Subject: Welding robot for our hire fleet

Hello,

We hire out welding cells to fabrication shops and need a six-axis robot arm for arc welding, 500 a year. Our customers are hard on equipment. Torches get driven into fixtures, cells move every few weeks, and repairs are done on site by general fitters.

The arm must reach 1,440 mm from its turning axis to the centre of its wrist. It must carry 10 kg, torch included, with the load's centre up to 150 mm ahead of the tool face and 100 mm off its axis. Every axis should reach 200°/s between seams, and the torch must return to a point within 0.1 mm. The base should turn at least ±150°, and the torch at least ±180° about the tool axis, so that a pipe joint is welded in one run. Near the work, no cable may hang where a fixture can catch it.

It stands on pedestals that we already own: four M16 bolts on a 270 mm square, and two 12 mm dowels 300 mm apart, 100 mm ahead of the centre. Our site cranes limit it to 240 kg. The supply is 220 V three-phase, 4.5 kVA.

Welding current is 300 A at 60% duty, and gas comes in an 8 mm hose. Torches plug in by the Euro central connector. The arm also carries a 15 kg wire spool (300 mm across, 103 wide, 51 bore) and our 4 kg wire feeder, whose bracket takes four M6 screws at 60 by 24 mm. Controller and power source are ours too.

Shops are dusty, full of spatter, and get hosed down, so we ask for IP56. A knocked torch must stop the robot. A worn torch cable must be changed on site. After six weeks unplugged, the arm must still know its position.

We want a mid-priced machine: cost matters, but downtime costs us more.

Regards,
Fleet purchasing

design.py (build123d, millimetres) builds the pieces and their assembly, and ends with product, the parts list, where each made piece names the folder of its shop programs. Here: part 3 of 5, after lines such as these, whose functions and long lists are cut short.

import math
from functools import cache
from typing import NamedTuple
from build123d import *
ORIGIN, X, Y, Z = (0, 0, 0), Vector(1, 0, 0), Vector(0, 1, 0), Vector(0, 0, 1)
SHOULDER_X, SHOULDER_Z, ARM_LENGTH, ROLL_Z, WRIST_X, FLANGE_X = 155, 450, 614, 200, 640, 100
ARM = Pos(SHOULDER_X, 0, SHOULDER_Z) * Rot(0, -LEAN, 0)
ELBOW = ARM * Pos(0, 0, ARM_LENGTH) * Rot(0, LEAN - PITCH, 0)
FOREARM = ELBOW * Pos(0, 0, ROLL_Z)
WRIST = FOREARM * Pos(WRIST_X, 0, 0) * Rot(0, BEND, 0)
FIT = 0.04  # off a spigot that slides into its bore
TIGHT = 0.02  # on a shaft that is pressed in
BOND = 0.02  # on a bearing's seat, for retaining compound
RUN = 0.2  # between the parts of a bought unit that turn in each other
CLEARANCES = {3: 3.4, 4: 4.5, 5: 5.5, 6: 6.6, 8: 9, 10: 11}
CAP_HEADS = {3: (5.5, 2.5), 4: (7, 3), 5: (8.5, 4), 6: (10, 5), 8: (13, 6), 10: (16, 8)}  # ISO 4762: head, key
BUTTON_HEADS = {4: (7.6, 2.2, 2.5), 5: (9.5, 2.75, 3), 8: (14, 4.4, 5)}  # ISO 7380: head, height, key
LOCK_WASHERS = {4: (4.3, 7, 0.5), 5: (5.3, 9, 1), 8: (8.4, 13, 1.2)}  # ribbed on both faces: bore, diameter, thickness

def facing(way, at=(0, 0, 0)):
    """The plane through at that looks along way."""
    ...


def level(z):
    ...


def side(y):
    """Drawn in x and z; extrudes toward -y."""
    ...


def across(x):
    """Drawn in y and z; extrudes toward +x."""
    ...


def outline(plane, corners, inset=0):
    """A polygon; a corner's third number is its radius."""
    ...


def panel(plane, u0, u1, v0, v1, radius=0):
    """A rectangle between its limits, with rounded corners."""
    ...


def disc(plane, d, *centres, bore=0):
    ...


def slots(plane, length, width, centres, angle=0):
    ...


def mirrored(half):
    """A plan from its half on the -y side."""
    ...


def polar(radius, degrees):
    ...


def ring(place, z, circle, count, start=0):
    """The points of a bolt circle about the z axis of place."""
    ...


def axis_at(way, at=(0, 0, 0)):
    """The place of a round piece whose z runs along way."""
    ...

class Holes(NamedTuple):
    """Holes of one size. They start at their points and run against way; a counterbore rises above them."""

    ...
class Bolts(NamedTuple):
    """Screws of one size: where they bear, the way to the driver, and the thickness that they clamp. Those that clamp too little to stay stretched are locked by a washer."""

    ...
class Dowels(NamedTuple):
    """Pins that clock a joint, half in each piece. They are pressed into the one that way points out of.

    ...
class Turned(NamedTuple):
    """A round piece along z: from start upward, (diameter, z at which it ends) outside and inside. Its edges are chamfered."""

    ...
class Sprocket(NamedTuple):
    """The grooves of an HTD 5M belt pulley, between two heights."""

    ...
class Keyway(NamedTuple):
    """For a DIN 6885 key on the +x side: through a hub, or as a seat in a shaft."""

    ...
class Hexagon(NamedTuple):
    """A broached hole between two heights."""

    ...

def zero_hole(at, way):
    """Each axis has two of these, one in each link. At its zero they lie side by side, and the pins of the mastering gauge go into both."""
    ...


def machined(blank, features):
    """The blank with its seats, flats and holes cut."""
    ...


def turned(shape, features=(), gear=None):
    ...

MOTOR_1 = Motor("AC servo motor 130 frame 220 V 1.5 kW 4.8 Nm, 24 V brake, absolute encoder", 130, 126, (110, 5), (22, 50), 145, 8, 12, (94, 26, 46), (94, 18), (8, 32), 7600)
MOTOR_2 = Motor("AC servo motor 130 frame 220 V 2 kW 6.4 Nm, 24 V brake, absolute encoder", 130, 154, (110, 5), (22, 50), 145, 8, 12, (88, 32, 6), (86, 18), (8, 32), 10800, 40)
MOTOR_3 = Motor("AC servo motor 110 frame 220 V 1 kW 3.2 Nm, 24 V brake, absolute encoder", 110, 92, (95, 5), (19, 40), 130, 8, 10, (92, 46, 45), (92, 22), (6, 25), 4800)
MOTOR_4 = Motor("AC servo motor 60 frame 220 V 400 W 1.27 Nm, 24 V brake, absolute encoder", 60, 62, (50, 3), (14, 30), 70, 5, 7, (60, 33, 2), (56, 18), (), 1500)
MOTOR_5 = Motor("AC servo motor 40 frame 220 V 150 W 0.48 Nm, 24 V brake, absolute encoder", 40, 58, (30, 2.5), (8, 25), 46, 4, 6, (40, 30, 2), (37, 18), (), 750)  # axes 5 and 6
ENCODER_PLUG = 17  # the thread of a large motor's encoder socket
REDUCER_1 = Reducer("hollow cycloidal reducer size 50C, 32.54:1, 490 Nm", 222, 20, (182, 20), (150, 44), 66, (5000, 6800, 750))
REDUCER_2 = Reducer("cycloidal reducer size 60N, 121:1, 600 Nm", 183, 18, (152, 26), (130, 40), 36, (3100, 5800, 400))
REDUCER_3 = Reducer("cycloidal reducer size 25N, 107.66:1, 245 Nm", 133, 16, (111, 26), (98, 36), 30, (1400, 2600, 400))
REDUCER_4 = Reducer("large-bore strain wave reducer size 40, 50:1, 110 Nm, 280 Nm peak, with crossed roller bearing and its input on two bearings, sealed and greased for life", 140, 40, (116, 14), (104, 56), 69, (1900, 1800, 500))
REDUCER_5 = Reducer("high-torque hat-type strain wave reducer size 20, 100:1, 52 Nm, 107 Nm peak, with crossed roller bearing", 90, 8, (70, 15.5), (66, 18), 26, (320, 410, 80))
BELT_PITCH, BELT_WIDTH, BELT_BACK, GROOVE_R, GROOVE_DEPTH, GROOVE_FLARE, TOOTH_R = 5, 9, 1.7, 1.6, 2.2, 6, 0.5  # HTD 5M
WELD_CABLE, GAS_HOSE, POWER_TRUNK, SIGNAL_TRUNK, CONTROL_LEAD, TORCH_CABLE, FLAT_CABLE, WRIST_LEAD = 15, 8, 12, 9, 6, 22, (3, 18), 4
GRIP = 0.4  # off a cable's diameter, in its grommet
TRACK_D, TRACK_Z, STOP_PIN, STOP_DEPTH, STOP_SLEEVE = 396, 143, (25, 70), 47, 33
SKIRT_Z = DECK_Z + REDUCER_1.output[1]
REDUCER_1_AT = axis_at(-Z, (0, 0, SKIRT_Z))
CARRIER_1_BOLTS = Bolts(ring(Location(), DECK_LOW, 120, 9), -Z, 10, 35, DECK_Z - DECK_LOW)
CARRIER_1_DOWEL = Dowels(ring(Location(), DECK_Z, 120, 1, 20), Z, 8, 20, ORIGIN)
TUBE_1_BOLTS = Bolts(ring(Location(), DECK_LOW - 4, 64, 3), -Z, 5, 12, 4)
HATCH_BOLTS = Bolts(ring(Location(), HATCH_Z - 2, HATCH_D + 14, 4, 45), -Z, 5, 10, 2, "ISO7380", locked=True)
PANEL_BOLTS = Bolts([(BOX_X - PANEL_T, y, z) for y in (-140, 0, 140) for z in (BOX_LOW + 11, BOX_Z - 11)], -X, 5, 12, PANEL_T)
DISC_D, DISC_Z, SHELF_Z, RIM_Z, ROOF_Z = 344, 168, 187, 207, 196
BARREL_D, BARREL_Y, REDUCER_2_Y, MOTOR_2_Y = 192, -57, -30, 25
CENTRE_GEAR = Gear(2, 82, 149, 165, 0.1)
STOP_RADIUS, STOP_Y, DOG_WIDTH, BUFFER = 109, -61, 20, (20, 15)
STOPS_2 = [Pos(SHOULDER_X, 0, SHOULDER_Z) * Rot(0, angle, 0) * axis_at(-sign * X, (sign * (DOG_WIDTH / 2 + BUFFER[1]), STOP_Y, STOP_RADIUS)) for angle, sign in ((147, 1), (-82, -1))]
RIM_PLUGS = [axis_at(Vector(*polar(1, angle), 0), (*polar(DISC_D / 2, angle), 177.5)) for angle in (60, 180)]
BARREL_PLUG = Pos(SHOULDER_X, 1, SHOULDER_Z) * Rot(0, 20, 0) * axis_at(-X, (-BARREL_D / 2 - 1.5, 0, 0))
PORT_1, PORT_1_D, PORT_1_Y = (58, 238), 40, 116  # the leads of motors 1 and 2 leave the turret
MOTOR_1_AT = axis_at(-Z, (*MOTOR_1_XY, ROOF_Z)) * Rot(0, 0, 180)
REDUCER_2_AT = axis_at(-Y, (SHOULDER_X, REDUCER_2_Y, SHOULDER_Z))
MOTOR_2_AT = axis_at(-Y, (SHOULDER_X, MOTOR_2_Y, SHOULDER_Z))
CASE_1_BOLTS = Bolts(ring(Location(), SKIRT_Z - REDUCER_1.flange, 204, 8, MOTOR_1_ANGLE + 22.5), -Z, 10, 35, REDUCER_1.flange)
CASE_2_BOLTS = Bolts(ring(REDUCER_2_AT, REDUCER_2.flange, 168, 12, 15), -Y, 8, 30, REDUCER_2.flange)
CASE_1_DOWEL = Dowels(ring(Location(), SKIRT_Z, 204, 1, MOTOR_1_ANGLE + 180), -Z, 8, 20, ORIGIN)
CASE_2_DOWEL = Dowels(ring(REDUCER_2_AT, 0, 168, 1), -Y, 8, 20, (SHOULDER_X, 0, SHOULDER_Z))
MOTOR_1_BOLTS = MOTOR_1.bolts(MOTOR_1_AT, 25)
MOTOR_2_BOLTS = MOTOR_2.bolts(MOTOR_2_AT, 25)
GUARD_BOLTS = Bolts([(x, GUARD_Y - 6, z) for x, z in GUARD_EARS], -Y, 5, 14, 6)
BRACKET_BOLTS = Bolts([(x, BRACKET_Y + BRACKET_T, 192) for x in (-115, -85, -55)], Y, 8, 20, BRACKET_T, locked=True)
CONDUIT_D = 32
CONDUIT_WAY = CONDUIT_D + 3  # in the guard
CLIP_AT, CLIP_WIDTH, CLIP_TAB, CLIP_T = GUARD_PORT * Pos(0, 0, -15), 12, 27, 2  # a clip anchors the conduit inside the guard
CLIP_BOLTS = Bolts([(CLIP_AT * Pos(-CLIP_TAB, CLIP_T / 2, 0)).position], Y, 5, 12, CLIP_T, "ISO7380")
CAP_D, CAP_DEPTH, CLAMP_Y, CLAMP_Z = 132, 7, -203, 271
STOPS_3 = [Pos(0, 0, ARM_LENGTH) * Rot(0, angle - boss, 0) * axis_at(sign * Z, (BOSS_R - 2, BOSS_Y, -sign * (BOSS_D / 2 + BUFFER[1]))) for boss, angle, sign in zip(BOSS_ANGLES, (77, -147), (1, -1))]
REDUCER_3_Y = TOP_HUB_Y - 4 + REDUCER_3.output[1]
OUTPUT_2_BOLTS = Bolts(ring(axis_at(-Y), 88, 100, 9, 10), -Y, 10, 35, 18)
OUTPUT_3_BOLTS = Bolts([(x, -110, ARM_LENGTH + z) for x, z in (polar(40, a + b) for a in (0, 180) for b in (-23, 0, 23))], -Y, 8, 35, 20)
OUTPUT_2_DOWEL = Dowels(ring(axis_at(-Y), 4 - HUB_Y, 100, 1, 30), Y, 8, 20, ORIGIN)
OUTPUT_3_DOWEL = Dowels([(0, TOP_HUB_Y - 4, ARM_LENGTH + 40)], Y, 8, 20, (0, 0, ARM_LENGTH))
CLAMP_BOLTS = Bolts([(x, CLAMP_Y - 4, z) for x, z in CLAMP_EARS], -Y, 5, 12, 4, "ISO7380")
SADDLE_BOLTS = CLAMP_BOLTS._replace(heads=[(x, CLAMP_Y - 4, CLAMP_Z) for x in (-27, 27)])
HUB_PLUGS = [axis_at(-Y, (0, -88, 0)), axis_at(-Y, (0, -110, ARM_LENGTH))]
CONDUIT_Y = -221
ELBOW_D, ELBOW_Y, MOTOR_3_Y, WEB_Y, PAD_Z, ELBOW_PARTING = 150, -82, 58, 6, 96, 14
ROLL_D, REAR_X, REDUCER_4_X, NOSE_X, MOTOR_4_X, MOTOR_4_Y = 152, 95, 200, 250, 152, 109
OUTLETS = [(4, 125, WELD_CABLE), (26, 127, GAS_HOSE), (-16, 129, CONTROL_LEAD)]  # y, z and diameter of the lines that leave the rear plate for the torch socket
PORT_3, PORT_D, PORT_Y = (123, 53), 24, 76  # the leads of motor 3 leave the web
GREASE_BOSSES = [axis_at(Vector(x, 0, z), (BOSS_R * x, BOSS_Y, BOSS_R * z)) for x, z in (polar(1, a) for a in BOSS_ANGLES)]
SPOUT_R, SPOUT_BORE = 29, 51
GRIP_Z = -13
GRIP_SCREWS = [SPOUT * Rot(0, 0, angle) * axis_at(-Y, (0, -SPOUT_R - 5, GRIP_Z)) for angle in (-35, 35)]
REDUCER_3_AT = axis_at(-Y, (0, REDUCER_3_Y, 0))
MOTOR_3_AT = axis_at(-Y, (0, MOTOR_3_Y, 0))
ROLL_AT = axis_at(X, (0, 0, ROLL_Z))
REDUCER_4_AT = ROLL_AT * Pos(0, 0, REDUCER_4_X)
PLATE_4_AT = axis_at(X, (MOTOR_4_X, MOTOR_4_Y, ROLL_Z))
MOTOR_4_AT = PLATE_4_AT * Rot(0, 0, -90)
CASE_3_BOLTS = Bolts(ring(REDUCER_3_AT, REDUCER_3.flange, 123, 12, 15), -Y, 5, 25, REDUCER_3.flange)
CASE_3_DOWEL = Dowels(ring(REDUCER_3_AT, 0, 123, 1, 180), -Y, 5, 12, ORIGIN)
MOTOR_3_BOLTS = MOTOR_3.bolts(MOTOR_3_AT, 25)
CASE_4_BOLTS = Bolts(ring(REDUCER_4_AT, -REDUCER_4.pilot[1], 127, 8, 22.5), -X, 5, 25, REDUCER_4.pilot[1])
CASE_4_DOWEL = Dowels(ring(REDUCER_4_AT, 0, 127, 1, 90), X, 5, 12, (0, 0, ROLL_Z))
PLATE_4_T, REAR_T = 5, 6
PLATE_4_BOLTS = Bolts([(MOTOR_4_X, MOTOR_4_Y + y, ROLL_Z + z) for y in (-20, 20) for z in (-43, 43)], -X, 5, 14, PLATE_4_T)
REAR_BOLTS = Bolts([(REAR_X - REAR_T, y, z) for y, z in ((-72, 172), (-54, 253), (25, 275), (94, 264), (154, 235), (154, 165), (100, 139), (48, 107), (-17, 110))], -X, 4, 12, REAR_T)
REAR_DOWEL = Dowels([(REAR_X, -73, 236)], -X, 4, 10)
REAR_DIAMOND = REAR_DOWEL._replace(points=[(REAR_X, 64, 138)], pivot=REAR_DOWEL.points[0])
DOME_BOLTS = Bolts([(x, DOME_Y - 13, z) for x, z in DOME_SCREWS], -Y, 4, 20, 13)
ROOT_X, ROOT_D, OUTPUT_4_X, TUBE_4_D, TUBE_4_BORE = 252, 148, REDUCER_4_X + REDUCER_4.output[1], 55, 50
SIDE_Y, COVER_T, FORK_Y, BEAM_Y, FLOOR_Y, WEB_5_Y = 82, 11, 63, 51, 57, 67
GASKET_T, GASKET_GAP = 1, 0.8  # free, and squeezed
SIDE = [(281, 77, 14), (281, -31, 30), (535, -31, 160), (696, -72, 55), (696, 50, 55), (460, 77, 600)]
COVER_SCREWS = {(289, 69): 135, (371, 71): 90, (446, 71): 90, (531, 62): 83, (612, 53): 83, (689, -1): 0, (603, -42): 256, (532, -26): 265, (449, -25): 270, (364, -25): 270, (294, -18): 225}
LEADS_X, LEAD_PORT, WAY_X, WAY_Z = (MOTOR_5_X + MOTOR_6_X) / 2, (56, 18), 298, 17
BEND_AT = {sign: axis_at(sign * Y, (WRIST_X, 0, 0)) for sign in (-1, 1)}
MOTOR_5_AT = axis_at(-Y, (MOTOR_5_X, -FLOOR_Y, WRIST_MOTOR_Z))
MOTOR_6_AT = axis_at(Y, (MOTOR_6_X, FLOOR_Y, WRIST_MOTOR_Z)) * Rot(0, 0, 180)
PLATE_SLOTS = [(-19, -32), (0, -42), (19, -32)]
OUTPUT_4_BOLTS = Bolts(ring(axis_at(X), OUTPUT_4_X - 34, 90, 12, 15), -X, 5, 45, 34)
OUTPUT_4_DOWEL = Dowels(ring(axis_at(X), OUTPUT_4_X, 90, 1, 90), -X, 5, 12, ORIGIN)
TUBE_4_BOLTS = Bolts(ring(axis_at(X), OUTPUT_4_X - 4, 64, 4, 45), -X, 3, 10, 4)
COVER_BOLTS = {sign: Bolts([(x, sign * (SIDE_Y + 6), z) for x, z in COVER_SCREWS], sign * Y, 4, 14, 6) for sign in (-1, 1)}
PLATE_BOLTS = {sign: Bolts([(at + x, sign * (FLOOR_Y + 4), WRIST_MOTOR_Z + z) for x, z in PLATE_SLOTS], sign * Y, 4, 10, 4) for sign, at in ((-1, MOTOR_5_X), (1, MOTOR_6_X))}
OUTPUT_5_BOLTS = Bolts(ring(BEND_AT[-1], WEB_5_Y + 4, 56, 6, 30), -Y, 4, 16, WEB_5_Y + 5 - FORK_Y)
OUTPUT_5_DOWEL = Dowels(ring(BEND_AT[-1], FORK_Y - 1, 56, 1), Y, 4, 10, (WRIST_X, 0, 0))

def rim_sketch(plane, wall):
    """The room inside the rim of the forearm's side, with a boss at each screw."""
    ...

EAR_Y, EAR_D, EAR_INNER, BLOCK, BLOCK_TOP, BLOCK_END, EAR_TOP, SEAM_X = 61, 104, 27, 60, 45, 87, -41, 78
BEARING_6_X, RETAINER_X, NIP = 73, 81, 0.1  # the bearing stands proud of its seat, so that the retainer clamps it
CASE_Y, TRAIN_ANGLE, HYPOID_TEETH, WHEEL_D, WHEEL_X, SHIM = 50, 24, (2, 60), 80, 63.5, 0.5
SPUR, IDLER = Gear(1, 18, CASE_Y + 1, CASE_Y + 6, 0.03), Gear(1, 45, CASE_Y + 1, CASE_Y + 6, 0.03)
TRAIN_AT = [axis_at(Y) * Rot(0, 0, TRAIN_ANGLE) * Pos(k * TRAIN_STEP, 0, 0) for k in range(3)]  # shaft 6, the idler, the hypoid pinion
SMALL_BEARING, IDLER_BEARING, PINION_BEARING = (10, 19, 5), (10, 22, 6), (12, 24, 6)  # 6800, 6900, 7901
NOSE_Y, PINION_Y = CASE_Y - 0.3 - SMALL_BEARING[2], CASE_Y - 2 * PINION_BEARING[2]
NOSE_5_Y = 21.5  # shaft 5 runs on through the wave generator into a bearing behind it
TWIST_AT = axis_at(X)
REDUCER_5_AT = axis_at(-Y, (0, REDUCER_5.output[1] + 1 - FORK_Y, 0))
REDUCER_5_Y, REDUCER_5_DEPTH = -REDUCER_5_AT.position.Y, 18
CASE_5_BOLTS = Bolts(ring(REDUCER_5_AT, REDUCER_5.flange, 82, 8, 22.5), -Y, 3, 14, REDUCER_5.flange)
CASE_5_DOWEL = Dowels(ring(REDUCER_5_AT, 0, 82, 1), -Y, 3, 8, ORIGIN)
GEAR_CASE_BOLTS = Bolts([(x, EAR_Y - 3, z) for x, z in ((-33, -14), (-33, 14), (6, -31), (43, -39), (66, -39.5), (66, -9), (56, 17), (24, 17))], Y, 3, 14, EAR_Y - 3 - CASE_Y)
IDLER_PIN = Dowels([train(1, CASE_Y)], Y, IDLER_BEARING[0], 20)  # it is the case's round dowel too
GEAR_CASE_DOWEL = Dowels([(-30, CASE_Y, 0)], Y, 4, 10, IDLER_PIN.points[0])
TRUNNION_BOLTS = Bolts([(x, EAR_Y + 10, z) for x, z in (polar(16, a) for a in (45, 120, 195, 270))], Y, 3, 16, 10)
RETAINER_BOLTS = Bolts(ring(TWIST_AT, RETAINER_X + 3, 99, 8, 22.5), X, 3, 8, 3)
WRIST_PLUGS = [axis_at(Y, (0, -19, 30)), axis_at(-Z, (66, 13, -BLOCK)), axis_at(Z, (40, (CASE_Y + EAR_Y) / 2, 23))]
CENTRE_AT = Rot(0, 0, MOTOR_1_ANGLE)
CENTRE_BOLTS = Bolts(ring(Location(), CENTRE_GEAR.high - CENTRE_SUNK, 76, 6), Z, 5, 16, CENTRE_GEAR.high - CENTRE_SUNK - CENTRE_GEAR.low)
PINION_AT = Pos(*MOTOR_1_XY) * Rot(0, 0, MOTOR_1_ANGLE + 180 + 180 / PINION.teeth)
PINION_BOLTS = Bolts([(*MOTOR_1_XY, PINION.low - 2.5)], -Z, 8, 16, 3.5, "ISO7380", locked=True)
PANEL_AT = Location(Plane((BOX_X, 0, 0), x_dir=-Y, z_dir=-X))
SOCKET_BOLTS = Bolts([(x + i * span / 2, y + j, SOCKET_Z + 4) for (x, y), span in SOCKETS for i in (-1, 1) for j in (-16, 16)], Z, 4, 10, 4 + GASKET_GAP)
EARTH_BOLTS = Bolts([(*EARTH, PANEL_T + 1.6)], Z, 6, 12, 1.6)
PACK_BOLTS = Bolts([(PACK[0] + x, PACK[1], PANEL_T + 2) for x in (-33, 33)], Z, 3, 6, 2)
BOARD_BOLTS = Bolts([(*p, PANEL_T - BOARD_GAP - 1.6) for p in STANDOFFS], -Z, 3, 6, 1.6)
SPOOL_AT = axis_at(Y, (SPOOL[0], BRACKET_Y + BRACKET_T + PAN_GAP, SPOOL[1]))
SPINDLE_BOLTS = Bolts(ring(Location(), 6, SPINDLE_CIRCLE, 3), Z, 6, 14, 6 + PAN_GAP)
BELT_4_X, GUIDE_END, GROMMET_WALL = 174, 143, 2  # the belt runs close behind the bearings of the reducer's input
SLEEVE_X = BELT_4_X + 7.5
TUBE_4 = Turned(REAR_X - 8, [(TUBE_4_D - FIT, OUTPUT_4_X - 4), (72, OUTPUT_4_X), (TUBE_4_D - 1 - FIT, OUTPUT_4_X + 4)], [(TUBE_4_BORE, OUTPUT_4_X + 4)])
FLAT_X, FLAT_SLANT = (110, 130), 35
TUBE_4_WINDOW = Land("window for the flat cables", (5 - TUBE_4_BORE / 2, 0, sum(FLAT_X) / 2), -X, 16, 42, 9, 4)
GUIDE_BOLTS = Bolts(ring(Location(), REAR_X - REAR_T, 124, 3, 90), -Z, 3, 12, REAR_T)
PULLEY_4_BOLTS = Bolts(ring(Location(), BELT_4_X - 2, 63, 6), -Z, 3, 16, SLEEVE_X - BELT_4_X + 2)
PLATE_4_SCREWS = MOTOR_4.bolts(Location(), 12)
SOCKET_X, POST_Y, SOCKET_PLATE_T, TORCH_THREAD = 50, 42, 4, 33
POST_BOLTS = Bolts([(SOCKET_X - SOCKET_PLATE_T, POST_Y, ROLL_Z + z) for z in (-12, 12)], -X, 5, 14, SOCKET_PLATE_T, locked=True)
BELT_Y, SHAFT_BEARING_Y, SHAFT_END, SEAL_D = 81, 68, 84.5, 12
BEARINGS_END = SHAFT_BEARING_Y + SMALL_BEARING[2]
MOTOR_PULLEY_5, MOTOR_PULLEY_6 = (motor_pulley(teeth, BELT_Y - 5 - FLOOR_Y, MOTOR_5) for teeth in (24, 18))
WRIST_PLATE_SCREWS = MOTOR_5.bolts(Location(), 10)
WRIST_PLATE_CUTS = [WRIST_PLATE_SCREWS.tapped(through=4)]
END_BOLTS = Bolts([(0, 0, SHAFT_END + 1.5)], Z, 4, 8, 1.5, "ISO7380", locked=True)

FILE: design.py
PULLEY_KEY = Keyway(3, 3.2, SHAFT_END - 9.7, SHAFT_END + 3, True)  # open at the end, for a square-ended key 8 long


def driven_pulley(teeth):
    grooves = Sprocket(teeth, BELT_Y - 5, BELT_Y + 5)
    shape = Turned(grooves.low, [(grooves.d, grooves.high), (grooves.d + 5, grooves.high + 1.8)], [(10, SHAFT_END + 0.5), (16, grooves.high + 1.8)], 0.3)
    return shape, [grooves, Keyway(3, 6.4, grooves.low, SHAFT_END + 0.5)]


PULLEY_5, PULLEY_6 = driven_pulley(28), driven_pulley(42)
HOUSING_5 = Turned(FORK_Y - 5, [(30 - FIT, WEB_5_Y), (66, WEB_5_Y + 4), (25, BEARINGS_END + 2)], [(SMALL_BEARING[1] + BOND, BEARINGS_END), (16, BEARINGS_END + 2)])
HOUSING_5_CUTS = [OUTPUT_5_BOLTS.seen(BEND_AT[-1]).clear(depth=4)]
WAVE_KEY = Keyway(3, 3.2, 41, 53, True)
# The wave generator's hub lies between the shaft's collar and the inner ring of the bearing behind it, which take its thrust either way
WAVE_FLOAT = 0.4
WAVE_HUB = (NOSE_5_Y + SMALL_BEARING[2] + WAVE_FLOAT, 55)
SHAFT_5 = Turned(NOSE_5_Y + 0.5, [(10 - FIT / 2, WAVE_HUB[1]), (SEAL_D, SHAFT_BEARING_Y), (10 + TIGHT / 2, BEARINGS_END), (10 - FIT / 2, SHAFT_END)], edge=0.3)
SHAFT_5_CUTS = [END_BOLTS.tapped(), PULLEY_KEY, WAVE_KEY]
TRUNNION = Turned(EAR_Y - 3, [(24 - FIT, EAR_Y), (40 + TIGHT / 2, 72), (43, BEARINGS_END + 2)], HOUSING_5.inner)
TRUNNION_AT = axis_at(Y)
TRUNNION_CUTS = [TRUNNION_BOLTS.seen(TRUNNION_AT).clear(sunk=4, wide=6)]
SHAFT_6 = Turned(NOSE_Y, [(10 - FIT / 2, NOSE_Y + SMALL_BEARING[2]), (12.8, SPUR.low), (SPUR.tip, SPUR.high), (SEAL_D, SHAFT_BEARING_Y), *SHAFT_5.outer[2:]], edge=0.3)
SHAFT_6_CUTS = [END_BOLTS.tapped(), PULLEY_KEY]
IDLER_WHEEL = Turned(IDLER.low, [(IDLER.tip, IDLER.high)], [(IDLER_BEARING[1] - TIGHT / 2, IDLER.high)], 0.3)
PINION_HEX = Hexagon(8, CASE_Y, SPUR.high)
SPUR_WHEEL = Turned(CASE_Y, [(14.5, SPUR.low), (SPUR.tip, SPUR.high)], [(PINION_HEX.flats, SPUR.high)], 0.3)
SPUR_BOLTS = Bolts([(0, 0, SPUR.high + 1)], Z, 4, 8, 1.3, "ISO7380")  # it preloads the pinion's bearings
# The wheel seats flat on this step. The shim between wheel and bearing sets its marked distance; that at the flange's shoulder is picked to fill the rest, 0.01 tight
WHEEL_STEP = BEARING_6_X - SHIM
WHEEL_CIRCLE, WHEEL_FLOOR = 58, WHEEL_X + 4.5
WHEEL_BOLTS = Bolts(ring(Location(), WHEEL_FLOOR, WHEEL_CIRCLE, 8, 22.5), -Z, 4, 10, WHEEL_STEP - WHEEL_FLOOR)
WHEEL_DOWEL = Dowels(ring(Location(), WHEEL_STEP, WHEEL_CIRCLE, 1), -Z, 3, 8, ORIGIN)
# Tool flange: 62 h7 spigot 6 high, 44 bore, eight M4 on a 56 circle, 4 H7 dowel hole.
FLANGE = Turned(BLOCK_TOP + 1, [(50 - FIT, WHEEL_STEP), (70 + TIGHT / 2, RETAINER_X + SHIM), (75, FLANGE_X - 6), (62 - FIT, FLANGE_X)], [(44, FLANGE_X)])
TOOL_BOLTS = Bolts(ring(Location(), FLANGE_X + 5, 56, 8), Z, 4, 12, 5)
TOOL_DOWEL = Dowels(ring(Location(), FLANGE_X, 56, 1, 22.5), Z, 4, 10, ORIGIN)
FLANGE_CUTS = [WHEEL_BOLTS.tapped(), WHEEL_DOWEL.pressed(), TOOL_BOLTS.tapped()._replace(depth=9), TOOL_DOWEL.pressed()]
RETAINER = Turned(RETAINER_X, [(109, BLOCK_END)], [(80, RETAINER_X + 2), (85, BLOCK_END)], 0.3)
RETAINER_CUTS = [RETAINER_BOLTS.seen(TWIST_AT).clear(sunk=3, wide=6)]
TORCH_D, ADAPTER_END = 102, 108
ADAPTER = Turned(BLOCK_END + 1, [(TORCH_D, ADAPTER_END)], [(78, FLANGE_X - 5), (62, FLANGE_X), (44, ADAPTER_END - 3), (70, ADAPTER_END)])
SENSOR_BOLTS = Bolts(ring(Location(), ADAPTER_END + 4, 93, 8, 12), Z, 4, 12, 4)
ADAPTER_CUTS = [TOOL_BOLTS.clear(), SENSOR_BOLTS.tapped(), TOOL_DOWEL.through(TOOL_BOLTS.grip)]
ADAPTER_ZERO = zero_hole((0, -TORCH_D / 2, BLOCK_END + 6), -Y)


def wrist_plate_blank():
    with BuildPart() as part:
        extrude(panel(Plane.XY, -27, 27, -49, 21, 6), 4)
        extrude(disc(Plane.XY, MOTOR_5.spigot[0] + 0.4), 4, mode=Mode.SUBTRACT)
        extrude(slots(Plane.XY, 7.5, 4.5, PLATE_SLOTS), 4, mode=Mode.SUBTRACT)
    return part.part


def make_wrist_motor_plate():
    return machined(wrist_plate_blank(), WRIST_PLATE_CUTS)


def make_cover_gasket():
    with BuildPart() as part:
        extrude(outline(Plane.XY, SIDE), GASKET_T)
        extrude(rim_sketch(Plane.XY, 5), GASKET_T, mode=Mode.SUBTRACT)
        extrude(disc(Plane.XY, 4.5, *COVER_SCREWS), GASKET_T, mode=Mode.SUBTRACT)
    return part.part


def make_motor_pulley_5():
    return turned(*MOTOR_PULLEY_5)


def make_motor_pulley_6():
    return turned(*MOTOR_PULLEY_6)


def make_pulley_5():
    return turned(*PULLEY_5)


def make_pulley_6():
    return turned(*PULLEY_6)


def make_bearing_housing():
    return turned(HOUSING_5, HOUSING_5_CUTS)


def make_shaft_5():
    return turned(SHAFT_5, SHAFT_5_CUTS)


def make_trunnion():
    return turned(TRUNNION, TRUNNION_CUTS)


def make_shaft_6():
    return turned(SHAFT_6, SHAFT_6_CUTS, SPUR)


def make_idler():
    return turned(IDLER_WHEEL, gear=IDLER)


def make_spur_gear():
    return turned(SPUR_WHEEL, [PINION_HEX], SPUR)


def make_flange():
    return turned(FLANGE, FLANGE_CUTS)


def make_retainer():
    return turned(RETAINER, RETAINER_CUTS)


def make_torch_adapter():
    return turned(ADAPTER, [*ADAPTER_CUTS, ADAPTER_ZERO])


# ================================================================ bought: servo motors
def motor_section(m, z, width, radius):
    with BuildSketch(level(z)) as sketch:
        RectangleRounded(width, width, radius)
        if width == m.frame and radius < 10:  # the corners are fluted for the screws
            reach = m.circle / 2 / math.sqrt(2) - CAP_HEADS[m.screw][0] / 2 - 0.8
            with GridLocations(2 * reach + 40, 2 * reach + 40, 2, 2):
                RectangleRounded(40, 40, 3, mode=Mode.SUBTRACT)
    return sketch.sketch


def socket(m, at, d):
    """A keyed round socket on a large motor; a gland for the flying lead on a small one."""
    with BuildPart() as part:
        extrude(disc(facing(-X, at + X * 3), d if m.key else 9), 17 if m.key else 4.5)
        if m.key:
            extrude(disc(facing(-X, at - X * 6), d - 5), 8, mode=Mode.SUBTRACT)
            extrude(panel(facing(-X, at - X * 6), -1, 1, d / 2 - 4, d / 2 - 2), 7)
    return part.part


def rotor_steps(m):
    core, journal = 0.45 * m.frame, m.shaft[0] + 6
    return [(m.shaft[0] / 2, -m.length - m.brake[1]), (journal, -m.length + 8), (core, -m.flange - 6), (journal, m.shoulder)]


@cache
def make_stator(m):
    with BuildPart() as part:
        extrude(panel(Plane.XY, -m.frame / 2, m.frame / 2, -m.frame / 2, m.frame / 2, m.frame / (7 if m.key else 14)), -m.flange)
        extrude(motor_section(m, -m.flange, m.frame, 2), m.flange - m.length)
        add(turned(Turned(0, [(m.spigot[0] - FIT, m.spigot[1])])))
        add(socket(m, m.leads[0], m.plug))
        _, back, core, front = rotor_steps(m)
        add(turned(Turned(-m.length, [(back[0] + RUN / 2, back[1] - RUN / 2), (core[0] + 1, core[1] + RUN / 2), (front[0] + RUN / 2, m.shoulder)], edge=0)), mode=Mode.SUBTRACT)
    return machined(part.part, [m.bolts(Location(), 0).clear()])

@cache
def make_rotor(m):
    d, end = m.shaft
    shaft = turned(Turned(-m.length - m.brake[1] - 6, [*rotor_steps(m), (d - FIT / 2, end)]), [shaft_screw(m).tapped()] if m.key else [])
    with BuildPart() as part:
        add(shaft)
        if m.key:
            extrude(slots(across(d / 2 - 3), m.key[1], m.key[0], [(0, end - 3 - m.key[1] / 2)], 90), 3 + 0.37 * m.key[0])  # DIN 6885 key, h9 in a JS9 keyway
        else:
            extrude(panel(level(m.shoulder + 2), d / 2 - 1, d, -d, d), end, mode=Mode.SUBTRACT)  # flat for the set screw
    return part.part


def shaft_screw(m):
    return Bolts([(0, 0, m.shaft[1])], Z, 8 if m.frame > 120 else 6, 15, 0)


@cache
def make_brake(m):
    width, length, radius = m.brake
    with BuildPart() as part:
        extrude(motor_section(m, -m.length, width, radius), -length)
        add(socket(m, m.leads[1], ENCODER_PLUG))
        extrude(disc(level(-m.length), m.shaft[0] + 8), -length, mode=Mode.SUBTRACT)
    return part.part


@cache
def make_encoder(m):
    top = -m.length - m.brake[1]
    return turned(Turned(top - m.encoder[1], [(m.encoder[0], top)], [(0, top - 8), (m.shaft[0] + 4, top)], 2))


def plug_exit(d):
    return Vector(d + 5, 0, round(0.7 * d))


@cache
def make_plug(d):
    """An angled round plug with a coupling nut; the lead leaves along +x."""
    top = 1.2 * d - 1
    with BuildPart() as part:
        revolve(outline(Plane.XZ, [(d / 2, -8), (d / 2 + 3, -8), (d / 2 + 3, 4), (d / 2, 5), (d / 2, top, 4), (0, top), (0, 0), (d / 2, 0)]), Axis.Z)
        extrude(disc(across(0), d - 5, (0, plug_exit(d).Z)), plug_exit(d).X)
    return part.part


# ================================================================ bought: reducers
REAR_LID = 2.5  # closes the case round the input


def reducer_rib(r):
    """The main bearing's ring, by which the case holds the output: its diameter and its two heights."""
    return r.output[0] + (6 if r.d > 100 else 3), 1, r.flange - 1


@cache
def make_case(r, bolts):
    (pilot, length), (output, face) = r.pilot, r.output
    rib, low, high = reducer_rib(r)
    groove = [(pilot - FIT, -6.5), (pilot - 3, -3.8)] if r.d > 100 else []
    nose = [(min(pilot, output + 14), face - 6)] if r.d > 100 else []
    lid = [(r.bore + 2, REAR_LID - length)] if r is not REDUCER_4 else []
    shape = Turned(-length, [*groove, (pilot - FIT, 0), (r.d, r.flange), *nose], [*lid, (output + RUN, low - RUN / 2), (rib + RUN, high + RUN / 2), (output + RUN, nose[0][1] if nose else r.flange)])
    return turned(shape, [CASE_HOLES[bolts], CASE_PINS[bolts].slid()])


@cache
def make_output(r, bolts):
    (_, length), (output, face) = r.pilot, r.output
    rib, low, high = reducer_rib(r)
    recess = {REDUCER_4: (76, 10), REDUCER_5: (30, 5)}.get(r, (r.bore + 2, 4))
    inner = [(r.bore + RUN, -RUN / 2), (r.bore + 5, 6 + RUN / 2), (r.bore + RUN, face - recess[1]), (recess[0], face)]
    return turned(Turned(REAR_LID + 0.5 - length if r is not REDUCER_4 else -length, [(output, low), (rib, high), (output, face - 8), (output - FIT, face)], inner), [OUTPUT_HOLES[bolts], OUTPUT_PINS[bolts].slid()])


CASE_HOLES = {1: CASE_1_BOLTS.seen(REDUCER_1_AT).clear(), 2: CASE_2_BOLTS.seen(REDUCER_2_AT).clear(), 3: CASE_3_BOLTS.seen(REDUCER_3_AT).clear(),
              4: CASE_4_BOLTS.seen(REDUCER_4_AT).tapped(), 5: CASE_5_BOLTS.seen(REDUCER_5_AT).clear()}
OUTPUT_2_AT, OUTPUT_3_AT = axis_at(-Y, (0, REDUCER_2_Y, 0)), axis_at(-Y, (0, REDUCER_3_Y, ARM_LENGTH))
OUTPUT_4_AT, OUTPUT_5_AT = axis_at(X, (REDUCER_4_X, 0, 0)), Pos(WRIST_X, 0, 0) * REDUCER_5_AT
OUTPUT_HOLES = {1: CARRIER_1_BOLTS.seen(REDUCER_1_AT).tapped(), 2: OUTPUT_2_BOLTS.seen(OUTPUT_2_AT).tapped(), 3: OUTPUT_3_BOLTS.seen(OUTPUT_3_AT).tapped(),
                4: OUTPUT_4_BOLTS.seen(OUTPUT_4_AT).clear(sunk=36), 5: OUTPUT_5_BOLTS.seen(OUTPUT_5_AT).tapped()}
CASE_PINS = {1: CASE_1_DOWEL.seen(REDUCER_1_AT), 2: CASE_2_DOWEL.seen(REDUCER_2_AT), 3: CASE_3_DOWEL.seen(REDUCER_3_AT), 4: CASE_4_DOWEL.seen(REDUCER_4_AT), 5: CASE_5_DOWEL.seen(REDUCER_5_AT)}
OUTPUT_PINS = {1: CARRIER_1_DOWEL.seen(REDUCER_1_AT), 2: OUTPUT_2_DOWEL.seen(OUTPUT_2_AT), 3: OUTPUT_3_DOWEL.seen(OUTPUT_3_AT), 4: OUTPUT_4_DOWEL.seen(OUTPUT_4_AT), 5: OUTPUT_5_DOWEL.seen(OUTPUT_5_AT)}
INPUT_1_AT = CENTRE_AT * REDUCER_1_AT
INPUT_1_HOLES = CENTRE_BOLTS.seen(REDUCER_1_AT).tapped(through=CENTRE_GEAR.low - SKIRT_Z - REDUCER_1.pilot[1] - 0.5)
INPUT_4_HOLES = PULLEY_4_BOLTS.seen(Pos(0, 0, REDUCER_4_X)).tapped()


def make_input_1():
    r, top = REDUCER_1, SKIRT_Z - CENTRE_GEAR.low
    return turned(Turned(top - 2.5, [(60 - FIT, top), (88, -r.pilot[1] - 0.5), (r.bore, 0), (r.bore + 4, 6), (r.bore, 32)], [(52, 32)]), [INPUT_1_HOLES])


def input_gear_bolt(r, m, gap):
    """The screw that draws a reducer's input gear onto its motor's shaft."""
    head = r.output[1] - 18
    grip = head + gap - m.shaft[1]
    return Bolts([(0, 0, head)], Z, shaft_screw(m).size, 5 * math.ceil(grip / 5 + 2), grip)


def make_input_gear(r, m, gap):
    """gap: from the motor's flange to the reducer's seat."""
    bolt, start = input_gear_bolt(r, m, gap), m.shoulder - gap
    deep, head = m.shaft[1] - gap + 1, bolt.heads[0][2]
    shape = Turned(start, [(r.bore, 0), (r.bore + 4, 6), (r.bore, head)], [(m.shaft[0], deep), (CLEARANCES[bolt.size], head)])
    return turned(shape, [Keyway(m.key[0], m.shaft[0] / 2 + 0.42 * m.key[0], start, deep)])


def make_input_4():
    r = REDUCER_4
    return turned(Turned(SLEEVE_X - REDUCER_4_X, [(r.bore - FIT, -r.pilot[1]), (r.bore, 0), (r.bore + 4, 6), (r.bore, 26)], [(57, 26)]), [INPUT_4_HOLES])


def make_input_5():
    r, start = REDUCER_5, REAR_LID - REDUCER_5.pilot[1]
    nose, end = (y - REDUCER_5_Y for y in WAVE_HUB)
    return turned(Turned(nose, [(13, start), (r.bore, 0), (r.bore + 4, 6), (r.bore, end)], [(10, end)]), [Keyway(3, 6.4, start, end)])


def make_hypoid_pinion():
    # Pinion and wheel are drawn without their teeth
    shape = Turned(17.5, [(10.8, PINION_Y - SHIM - 2.5), (15.5, PINION_Y - SHIM), (PINION_BEARING[0] - FIT / 2, CASE_Y - 0.2)], edge=0.3)
    with BuildPart() as part:
        revolve(shape.section(), Axis.Z)
        with BuildSketch(level(shape.end)):
            RegularPolygon((PINION_HEX.flats - FIT / 2) / 2, 6, major_radius=False)
        extrude(amount=SPUR.high - 0.3 - shape.end)
    return machined(part.part, [SPUR_BOLTS.tapped()])


def make_hypoid_wheel():
    return turned(Turned(WHEEL_X, [(WHEEL_D, WHEEL_STEP)], [(WHEEL_CIRCLE + 8, WHEEL_FLOOR), (50, WHEEL_STEP)], 0.3), [WHEEL_BOLTS.clear(), WHEEL_DOWEL.through(WHEEL_BOLTS.grip)])


def make_belt(first, second, span):
    """A toothed belt round two pulleys, the first at the origin and the second on +x; drawn without its teeth."""

    def loop(grown):
        a, b = first.d / 2 + grown, second.d / 2 + grown
        angle = math.degrees(math.acos((a - b) / span))
        p, q = Vector(polar(a, angle)), Vector(polar(b, angle)) + X * span
        with BuildSketch(level(-BELT_WIDTH / 2)) as sketch:
            with BuildLine():
                Line(p, q)
                ThreePointArc(q, (span + b, 0), (q.X, -q.Y))
                Line((q.X, -q.Y), (p.X, -p.Y))
                ThreePointArc((p.X, -p.Y), (-a, 0), p)
            make_face()
        return sketch.sketch

    with BuildPart() as part:
        extrude(loop(BELT_BACK), BELT_WIDTH)
        extrude(loop(0), BELT_WIDTH, mode=Mode.SUBTRACT)
    return part.part


def belt_on(first, a, second, b, way):
    """The belt on two pulleys whose middles are a and b."""
    run = Vector(b) - Vector(a)
    return Location(Plane(a, x_dir=run, z_dir=way)) * make_belt(first, second, run.length)


# ================================================================ bought: bearings, seals, small parts
@cache
def make_race(bore, d, width, outer):
    middle = bore + (d - bore) / 3
    return turned(Turned(0, [(d, width)], [(middle + RUN / 2, width)], 0.3) if outer else Turned(0, [(middle, width)], [(bore, width)], 0.3))


@cache
def make_seal(shaft, d, width):
    with BuildPart() as part:
        r = shaft / 2
        revolve(outline(Plane.XZ, [(d / 2 + 0.1, 0), (d / 2 + 0.1, width), (d / 2 - 1, width), (d / 2 - 1, 1.2), (r + 1.6, 1.2), (r + 1.4, width - 0.5), (r - 0.2, width - 1), (r + 0.5, 0)]), Axis.Z)
    return part.part


@cache
def make_o_ring(bore, cord):
    with BuildPart() as part:
        Torus((bore + cord) / 2, cord / 2)
    return part.part


@cache
def make_washer(bore, d, thickness):
    return turned(Turned(0, [(d, thickness)], [(bore, thickness)], 0))


def make_key(length, round_ends=True):
    with BuildPart() as part:
        extrude(slots(across(0), length, 3, [(0, length / 2)], 90) if round_ends else panel(across(0), -1.5, 1.5, 0, length), 3)
    return part.part


@cache
def make_screw(standard, size, length):
    r, tip = size / 2, min(0.12 * size, 0.6)
    if standard == "ISO7380":
        head, high, key = BUTTON_HEADS[size]
        top = [(head / 2, 0), (head / 2, 0.15 * high), (0.45 * head, 0.45 * high), (0.25 * head, high)]
    else:
        (head, key), high = CAP_HEADS[size], size
        top = [(head / 2, 0), (head / 2, 0.9 * high), (0.45 * head, high)]
    with BuildPart() as part:
        revolve(outline(Plane.XZ, [(0, -length), (r - tip, -length), (r, tip - length), (r, 0), *top, (0, high)]), Axis.Z)
        with BuildSketch(level(high)):
            RegularPolygon(key / 2, 6, major_radius=False)
        extrude(amount=-0.55 * high, mode=Mode.SUBTRACT)
    return part.part


@cache
def make_set_screw(size, length):
    with BuildPart() as part:
        revolve(outline(Plane.XZ, [(0, -length), (0.38 * size, -length), (size / 2, 0.12 * size - length), (size / 2, 0), (0, 0)]), Axis.Z)
        with BuildSketch():
            RegularPolygon(size / 4, 6, major_radius=False)
        extrude(amount=-0.4 * length, mode=Mode.SUBTRACT)
    return part.part


def make_grommet(cable):
    hole = cable + 2 * GROMMET_WALL
    return turned(Turned(-REAR_T, [(hole + 0.5, 0), (hole + 3, 2)], [(cable - GRIP, 2)]))


def make_gland(hole, leads):
    """A split grommet for several leads: x, y and diameter of each."""
    return turned(Turned(-10, [(hole + 0.5, 0), (hole + 6, 2)]), [Holes([(x, y, 2)], Z, d - GRIP, 12) for x, y, d in leads])


def make_port_grommet():
    length, width = LEAD_PORT
    with BuildPart() as part:
        extrude(slots(Plane.XY, length + 0.3, width + 0.3, [(0, 0)], 90), 6)
        extrude(slots(Plane.XY, length - 8, width + 4, [(0, 0)], 90), -2)  # its lip lies on the flat of the roof
        extrude(disc(level(-2), WRIST_LEAD - GRIP, *[(0, sign * (FLOOR_Y + at.Z)) for sign in (-1, 1) for at in MOTOR_5.leads]), 8, mode=Mode.SUBTRACT)
    return part.part


def make_window_grommet():
    """It leads the flat cables aslant through the tube's wall."""
    window, (thick, wide) = TUBE_4_WINDOW, FLAT_CABLE
    with BuildPart() as part:
        extrude(panel(facing(-X, window.at), -window.length / 2 - 0.3, window.length / 2 + 0.3, -window.width / 2 - 0.3, window.width / 2 + 0.3, window.radius), window.height)
        extrude(disc(Plane.XY, TUBE_4_D, bore=TUBE_4_BORE - 1), TUBE_4.end, mode=Mode.INTERSECT)
        for x in FLAT_X:
            extrude(panel(Plane((-(TUBE_4_D + TUBE_4_BORE) / 4, 0, x), x_dir=Z, z_dir=(*polar(1, 90 - FLAT_SLANT), 0)), -wide / 2, wide / 2, -thick / 2, thick / 2), 9, both=True, mode=Mode.SUBTRACT)
    return part.part


def make_conduit_bush():
    return turned(Turned(GRIP_Z + 6, [(SPOUT_BORE + 0.5, -1)], [(SPOUT_BORE - 5, -4), (CONDUIT_D - GRIP, -1)]))


def make_conduit_grip():
    """Its ribs, which aren't drawn, lie in the conduit's corrugation."""
    return turned(Turned(GRIP_Z - 5, [(SPOUT_BORE - 1, GRIP_Z - 3.2), (SPOUT_BORE - 3, GRIP_Z + 3.2), (SPOUT_BORE - 1, GRIP_Z + 5)], [(CONDUIT_D, GRIP_Z + 5)]))


def make_conduit_clip():
    with BuildPart() as part:
        extrude(disc(Plane.XY, CONDUIT_D + 2 * CLIP_T), CLIP_WIDTH / 2, both=True)
        extrude(panel(Plane.XY, -CLIP_TAB - 7, 0, -CLIP_T / 2, CLIP_T / 2), CLIP_WIDTH / 2, both=True)
        extrude(disc(Plane.XY, CONDUIT_D), CLIP_WIDTH / 2, both=True, mode=Mode.SUBTRACT)
    return machined(part.part, [CLIP_BOLTS.seen(CLIP_AT).clear()])


def make_conduit_saddle():
    with BuildPart() as part:
        extrude(disc(level(CLAMP_Z), CONDUIT_D + 8, (0, CONDUIT_Y)), 32, both=True)
        extrude(panel(side(CLAMP_Y), -34, 34, CLAMP_Z - 10, CLAMP_Z + 10, 4), SADDLE_BOLTS.grip)
        extrude(disc(level(CLAMP_Z), CONDUIT_D + 1.5, (0, CONDUIT_Y)), 32, both=True, mode=Mode.SUBTRACT)
        chamfer(part.edges().filter_by(GeomType.CIRCLE).filter_by(lambda e: abs(e.radius - CONDUIT_D / 2 - 0.75) < 0.01), 2)
    return machined(part.part, [SADDLE_BOLTS.clear()])


def make_torch_socket():
    back = SOCKET_X - SOCKET_PLATE_T
    with BuildPart() as part:
        extrude(panel(level(back), -22, 22, -20, 20, 3), -26)
        add(turned(Turned(back - 1, [(TORCH_THREAD, SOCKET_X + 16)], [(0, SOCKET_X + 4), (24, SOCKET_X + 16)])))
    return part.part


def make_torch_plug():
    return turned(Turned(SOCKET_X + 7, [(42, SOCKET_X + 22), (30, SOCKET_X + 34)], [(TORCH_THREAD, SOCKET_X + 16), (0, SOCKET_X + 34)], 1))


def make_buffer():
    return turned(Turned(-10, [(6, 0), BUFFER], edge=1))


def make_guard_bush():
    return turned(Turned(-7, [(CONDUIT_WAY + 0.6, 4)], [(CONDUIT_D - GRIP, 4)], 0.3))


@cache
def make_dowel(d, length):
    return turned(Turned(0, [(d, length)], edge=d / 10))


@cache
def make_diamond_pin(d, length):
    """A round shank, a neck, and a head that bears on two narrow lands, across x."""
    land, waist = d / 8, 0.35 * d
    with BuildPart() as part:
        add(turned(Turned(0, [(d + TIGHT / 2, length / 2), (0.85 * d, length / 2 + d / 8), (d - TIGHT / 2, length)], edge=d / 10)))
        for sign in (-1, 1):
            extrude(outline(level(length / 2), mirrored([(sign * d, -d / 2), (sign * land, -d / 2), (sign * waist, -land)])), length / 2, dir=Z, mode=Mode.SUBTRACT)
    return part.part


def make_stop_sleeve():
    return turned(Turned(1, [(STOP_SLEEVE, STOP_PIN[1] - STOP_DEPTH - 1)], [(STOP_PIN[0] - 0.6, STOP_PIN[1] - STOP_DEPTH - 1)], 1))


# ================================================================ bought: the torch (z is axis 6)
SENSOR_END, RING_END, BOOT_END, HOLDER_END, NECK_BEND, NECK_ANGLE, NECK_D, NECK_LEG = 139, 155, 207, 270, 316, 37, 18, 136
NECK_TIP = Pos(0, 0, NECK_BEND) * Rot(NECK_ANGLE, 0, 0) * Pos(0, 0, NECK_LEG)


def make_shock_sensor():
    body = turned(Turned(ADAPTER_END - 2, [(70 - FIT, ADAPTER_END), (TORCH_D, SENSOR_END), (84, RING_END + 14), (40, BOOT_END + 12)], [(64, ADAPTER_END + 2), (30, RING_END), (8, BOOT_END + 12)]))
    return machined(body, [SENSOR_BOLTS.clear(sunk=SENSOR_END - ADAPTER_END - 4, wide=9.6)])


def make_sensor_ring():
    with BuildPart() as part:
        add(turned(Turned(SENSOR_END, [(TORCH_D + 1, RING_END)], [(84, RING_END)], 1)))
        for angle in (30, 120, 210, 300):
            extrude(disc(facing(Vector(*polar(1, angle), 0), (*polar(TORCH_D / 2 - 4, angle), SENSOR_END + 9)), 5), 6, mode=Mode.SUBTRACT)
    return part.part


def make_boot():
    with BuildPart() as part:
        revolve(outline(Plane.XZ, [(41.1, RING_END + 0.6), (51, RING_END + 0.6), (51, 173, 8), (40, 186, 8), (32, 190, 5), (32, BOOT_END, 2), (19.5, BOOT_END), (19.5, 190), (38, 177), (41.1, 172)]), Axis.Z)
    return part.part


def make_neck_holder():
    with BuildPart() as part:
        revolve(outline(Plane.XZ, [(20, BOOT_END), (25, BOOT_END), (25, 232), (17, HOLDER_END, 1), (NECK_D / 2, HOLDER_END), (NECK_D / 2, 240), (4, 240), (4, BOOT_END + 12), (20, BOOT_END + 12)]), Axis.Z)
        for angle in (40, 130, 220, 310):
            extrude(disc(facing(Vector(*polar(1, angle), 0), (*polar(22.5, angle), BOOT_END + 8)), 5), 6, mode=Mode.SUBTRACT)
    return part.part


def make_gooseneck():
    with BuildPart() as part:
        with BuildLine() as path:
            FilletPolyline((0, 0, 240), (0, 0, NECK_BEND), NECK_TIP.position, radius=70)
        sweep(disc(level(240), NECK_D, bore=8), path.line)
    return part.part


def make_nozzle():
    return turned(Turned(-14, [(22, 0), (20, 6), (21, 54)], [(NECK_D, 0), (16, 54)], 0.8))


def make_contact_tip():
    with BuildPart() as part:
        add(turned(Turned(-8, [(8, 0), (11, 24), (8, 52)], [(4, 8), (1.3, 52)])))
        extrude(disc(across(-6), 2.5, (0, 6)), 12, mode=Mode.SUBTRACT)  # gas holes
    return part.part


# ================================================================ where things stand
HERE = Location()
TWIST = WRIST * TWIST_AT
BEND_RIGHT, BEND_LEFT = FOREARM * BEND_AT[-1], WRIST * TRUNNION_AT
ROLL = ELBOW * ROLL_AT
MOTORS = {1: (MOTOR_1, MOTOR_1_AT), 2: (MOTOR_2, MOTOR_2_AT), 3: (MOTOR_3, ELBOW * MOTOR_3_AT), 4: (MOTOR_4, ELBOW * MOTOR_4_AT), 5: (MOTOR_5, FOREARM * MOTOR_5_AT), 6: (MOTOR_5, FOREARM * MOTOR_6_AT)}
M1, M2, M3, M4, M5, M6 = (place for _, place in MOTORS.values())
ROTOR_1_AT = PINION_AT * axis_at(-Z, (0, 0, ROOF_Z))
GAP_2, GAP_3 = MOTOR_2_Y - REDUCER_2_Y, MOTOR_3_Y - REDUCER_3_Y
SHAFT_6_AT, IDLER_AT, SPUR_AT = WRIST * TRAIN_AT[0], WRIST * TRAIN_AT[1], WRIST * TRAIN_AT[2] * Rot(0, 0, 180 / SPUR.teeth)
GROMMETS = [axis_at(-X, (REAR_X - REAR_T, y, z)) for y, z, _ in OUTLETS]
GROMMET_NAMES = ["Welding cable grommet", "Gas hose grommet", "Control lead grommet"]
# The leads of motors 1 and 2 pass one gland, those of motor 3 another: x, y and diameter of each, in the gland's frame
GLAND_1_AT, GLAND_3_AT = axis_at(Y, (PORT_1[0], PORT_1_Y, PORT_1[1])), axis_at(Y, (PORT_3[0], PORT_Y, PORT_3[1]))
GLAND_1, GLAND_3 = [(-8, -7, 9), (8, 7, 11), (-8, 8, 6), (8, -8, 6)], [(3, 3, 9), (-4, -4, 6)]
SHAFT_BEARINGS = [Pos(0, 0, y) for y in (NOSE_5_Y, SHAFT_BEARING_Y)]
PINION_BEARINGS = [SPUR_AT * Pos(0, 0, PINION_Y + k * PINION_BEARING[2]) for k in (0, 1)]
IDLER_BEARING_Y = CASE_Y + SHIM
PLUGS = [*RIM_PLUGS, BARREL_PLUG, *[ARM * plug for plug in HUB_PLUGS], *[ELBOW * boss for boss in GREASE_BOSSES]]
BUFFERS = [*STOPS_2, *[ARM * stop for stop in STOPS_3]]


def plug_at(motor, lead, toward):
    """A plug on a large motor's power (0) or encoder (1) socket; its lead leaves toward that side of the motor."""
    m, place = MOTORS[motor]
    return place * Location(Plane(m.leads[lead] - X * 14, x_dir=toward, z_dir=-X))


POWER_PLUGS = [plug_at(1, 0, Y), plug_at(2, 0, -Y), plug_at(3, 0, Y)]
ENCODER_PLUGS = [plug_at(1, 1, Y), plug_at(2, 1, -Y), plug_at(3, 1, Y)]


def set_screw_at(motor, pulley):
    m, place = MOTORS[motor]
    return place * axis_at(X, (m.shaft[0] / 2 + 5, 0, pulley[1][1].points[0][2]))

# name: (body, the frame that its points are given in, screws). All go in with medium threadlocker, which isn't drawn
SCREWS = {
    "Carrier screw 1": ("base", HERE, CARRIER_1_BOLTS),
    "Tube screw 1": ("base", HERE, TUBE_1_BOLTS),
    "Bottom screw": ("base", HERE, HATCH_BOLTS),
    "Connector plate screw": ("base", HERE, PANEL_BOLTS),
    "Socket screw": ("base", PANEL_AT, SOCKET_BOLTS),
    "Earth screw": ("base", PANEL_AT, EARTH_BOLTS),
    "Battery screw": ("base", PANEL_AT, PACK_BOLTS),
    "Board screw": ("base", PANEL_AT, BOARD_BOLTS),
    "Case screw 1": ("turret", HERE, CASE_1_BOLTS),
    "Centre gear screw": ("centre gear", CENTRE_AT, CENTRE_BOLTS),
    "Pinion screw": ("rotor 1", HERE, PINION_BOLTS),
    "Motor screw 1": ("turret", HERE, MOTOR_1_BOLTS),
    "Case screw 2": ("turret", HERE, CASE_2_BOLTS),
    "Motor screw 2": ("turret", HERE, MOTOR_2_BOLTS),
    "Input screw 2": ("rotor 2", REDUCER_2_AT, input_gear_bolt(REDUCER_2, MOTOR_2, GAP_2)),
    "Guard screw": ("turret", HERE, GUARD_BOLTS),
    "Clip screw": ("turret", HERE, CLIP_BOLTS),
    "Bracket screw": ("turret", HERE, BRACKET_BOLTS),
    "Spindle screw": ("turret", SPOOL_AT, SPINDLE_BOLTS),
    "Output screw 2": ("lower arm", ARM, OUTPUT_2_BOLTS),
    "Output screw 3": ("lower arm", ARM, OUTPUT_3_BOLTS),
    "Clamp screw": ("lower arm", ARM, CLAMP_BOLTS),
    "Saddle screw": ("lower arm", ARM, SADDLE_BOLTS),
    "Case screw 3": ("elbow", ELBOW, CASE_3_BOLTS),
    "Motor screw 3": ("elbow", ELBOW, MOTOR_3_BOLTS),
    "Input screw 3": ("rotor 3", ELBOW * REDUCER_3_AT, input_gear_bolt(REDUCER_3, MOTOR_3, GAP_3)),
    "Case screw 4": ("elbow", ELBOW, CASE_4_BOLTS),
    "Motor screw 4": ("elbow", ELBOW * PLATE_4_AT, PLATE_4_SCREWS),
    "Plate screw 4": ("elbow", ELBOW, PLATE_4_BOLTS),
    "Pulley screw 4": ("input 4", ROLL, PULLEY_4_BOLTS),
    "Rear plate screw": ("elbow", ELBOW, REAR_BOLTS),
    "Guide screw": ("elbow", ROLL, GUIDE_BOLTS),
    "Socket plate screw": ("elbow", ELBOW, POST_BOLTS),
    "Dome screw": ("elbow", ELBOW, DOME_BOLTS),
    "Output screw 4": ("forearm", FOREARM, OUTPUT_4_BOLTS),
    "Tube screw 4": ("forearm", FOREARM, TUBE_4_BOLTS),
    "Motor screw 5": ("forearm", M5, WRIST_PLATE_SCREWS),
    "Motor screw 6": ("forearm", M6, WRIST_PLATE_SCREWS),
    "Plate screw 5": ("forearm", FOREARM, PLATE_BOLTS[-1]),
    "Plate screw 6": ("forearm", FOREARM, PLATE_BOLTS[1]),
    "Output screw 5": ("forearm", FOREARM, OUTPUT_5_BOLTS),
    "Pulley screw 5": ("input 5", BEND_RIGHT, END_BOLTS),
    "Pulley screw 6": ("shaft 6", SHAFT_6_AT, END_BOLTS),
    "Right cover screw": ("forearm", FOREARM, COVER_BOLTS[-1]),
    "Left cover screw": ("forearm", FOREARM, COVER_BOLTS[1]),
    "Case screw 5": ("wrist", WRIST, CASE_5_BOLTS),
    "Gear case screw": ("wrist", WRIST, GEAR_CASE_BOLTS),
    "Spur gear screw": ("hypoid pinion", SPUR_AT, SPUR_BOLTS),
    "Trunnion screw": ("wrist", WRIST, TRUNNION_BOLTS),
    "Retainer screw": ("wrist", WRIST, RETAINER_BOLTS),
    "Wheel screw": ("flange", TWIST, WHEEL_BOLTS),
    "Adapter screw": ("flange", TWIST, TOOL_BOLTS),
    "Sensor screw": ("flange", TWIST, SENSOR_BOLTS),
}
WASHERS = {f"{name} washer": row for name, row in SCREWS.items() if row[2].locked}  # their ribs aren't drawn
# name: (body, the frame that its points are given in, pins, the piece that they are pressed into)
DOWELS = {
    "Carrier dowel 1": ("base", HERE, CARRIER_1_DOWEL, "Base"),
    "Case dowel 1": ("turret", HERE, CASE_1_DOWEL, "Turret"),
    "Case dowel 2": ("turret", HERE, CASE_2_DOWEL, "Turret"),
    "Output dowel 2": ("lower arm", ARM, OUTPUT_2_DOWEL, "Lower arm"),
    "Output dowel 3": ("lower arm", ARM, OUTPUT_3_DOWEL, "Lower arm"),
    "Case dowel 3": ("elbow", ELBOW, CASE_3_DOWEL, "Elbow housing"),
    "Case dowel 4": ("elbow", ELBOW, CASE_4_DOWEL, "Elbow housing"),
    "Rear plate dowel": ("elbow", ELBOW, REAR_DOWEL, "Elbow housing"),
    "Rear plate diamond pin": ("elbow", ELBOW, REAR_DIAMOND, "Elbow housing"),
    "Output dowel 4": ("forearm", FOREARM, OUTPUT_4_DOWEL, "Forearm"),
    "Output dowel 5": ("forearm", FOREARM, OUTPUT_5_DOWEL, "Forearm"),
    "Case dowel 5": ("wrist", WRIST, CASE_5_DOWEL, "Wrist body"),
    "Gear case dowel": ("wrist", WRIST, GEAR_CASE_DOWEL, "Wrist body"),
    "Idler pin": ("wrist", WRIST, IDLER_PIN, "Wrist body"),
    "Wheel dowel": ("flange", TWIST, WHEEL_DOWEL, "Flange"),
    "Flange dowel": ("flange", TWIST, TOOL_DOWEL, "Flange"),
}
COUNTS = {name: len(row[2][0]) for name, row in (SCREWS | WASHERS | DOWELS).items()} | {f"{name} bearing {ring_}": 2 for name in ("Shaft 5", "Pinion") for ring_ in ("inner", "outer")} | {
    "Standoff": 4, "Buffer": 4, "Limiter": 3, "Pan washer": 3, "Grease plug": len(PLUGS), "Wrist plug": len(WRIST_PLUGS), "Grip screw": len(GRIP_SCREWS), "Power plug": 2, "Encoder plug": 3, "Idler washer": 2, "Wheel shim": 2}


def screws(name):
    _, frame, bolts = SCREWS[name]
    return [frame * place * Pos(0, 0, bolts.washer) * make_screw(bolts.standard, bolts.size, bolts.length) for place in bolts.places()]


def washers(name):
    _, frame, bolts = WASHERS[name]
    return [frame * place * make_washer(*LOCK_WASHERS[bolts.size]) for place in bolts.places()]


def dowels(name):
    _, frame, pins, _ = DOWELS[name]
    return [frame * place * (make_diamond_pin if pins.pivot else make_dowel)(pins.d, pins.length) for place in pins.places()]


def copies(*names):
    """All copies of the pieces named; a name with a number is that copy alone."""
    return [copy for name in names for copy in ([name] if name[0] == "@" or name[-2] == "-" else [f"{name}-{k + 1}" for k in range(COUNTS.get(name, 1))])]


def spot(frame, *point):
    return [round(v, 3) for v in (frame * Pos(*point)).position]


def way_of(frame, way=Z):
    return [round(v, 6) for v in (frame * Pos(way)).position - frame.position]


def put(names, frame=HERE, way=Z, travel=60):
    return {"put": copies(*names.split(", ")), "from": way_of(frame, way), "travel": travel}


def first(names):
    return {"put": copies(*names.split(", "))}


def drive_in(name, well=0):
    """well: the depth of the flute or counterbore that the screws go down."""
    _, frame, bolts = SCREWS[name]
    return put(name, frame, bolts.way, bolts.length + 2 + well)
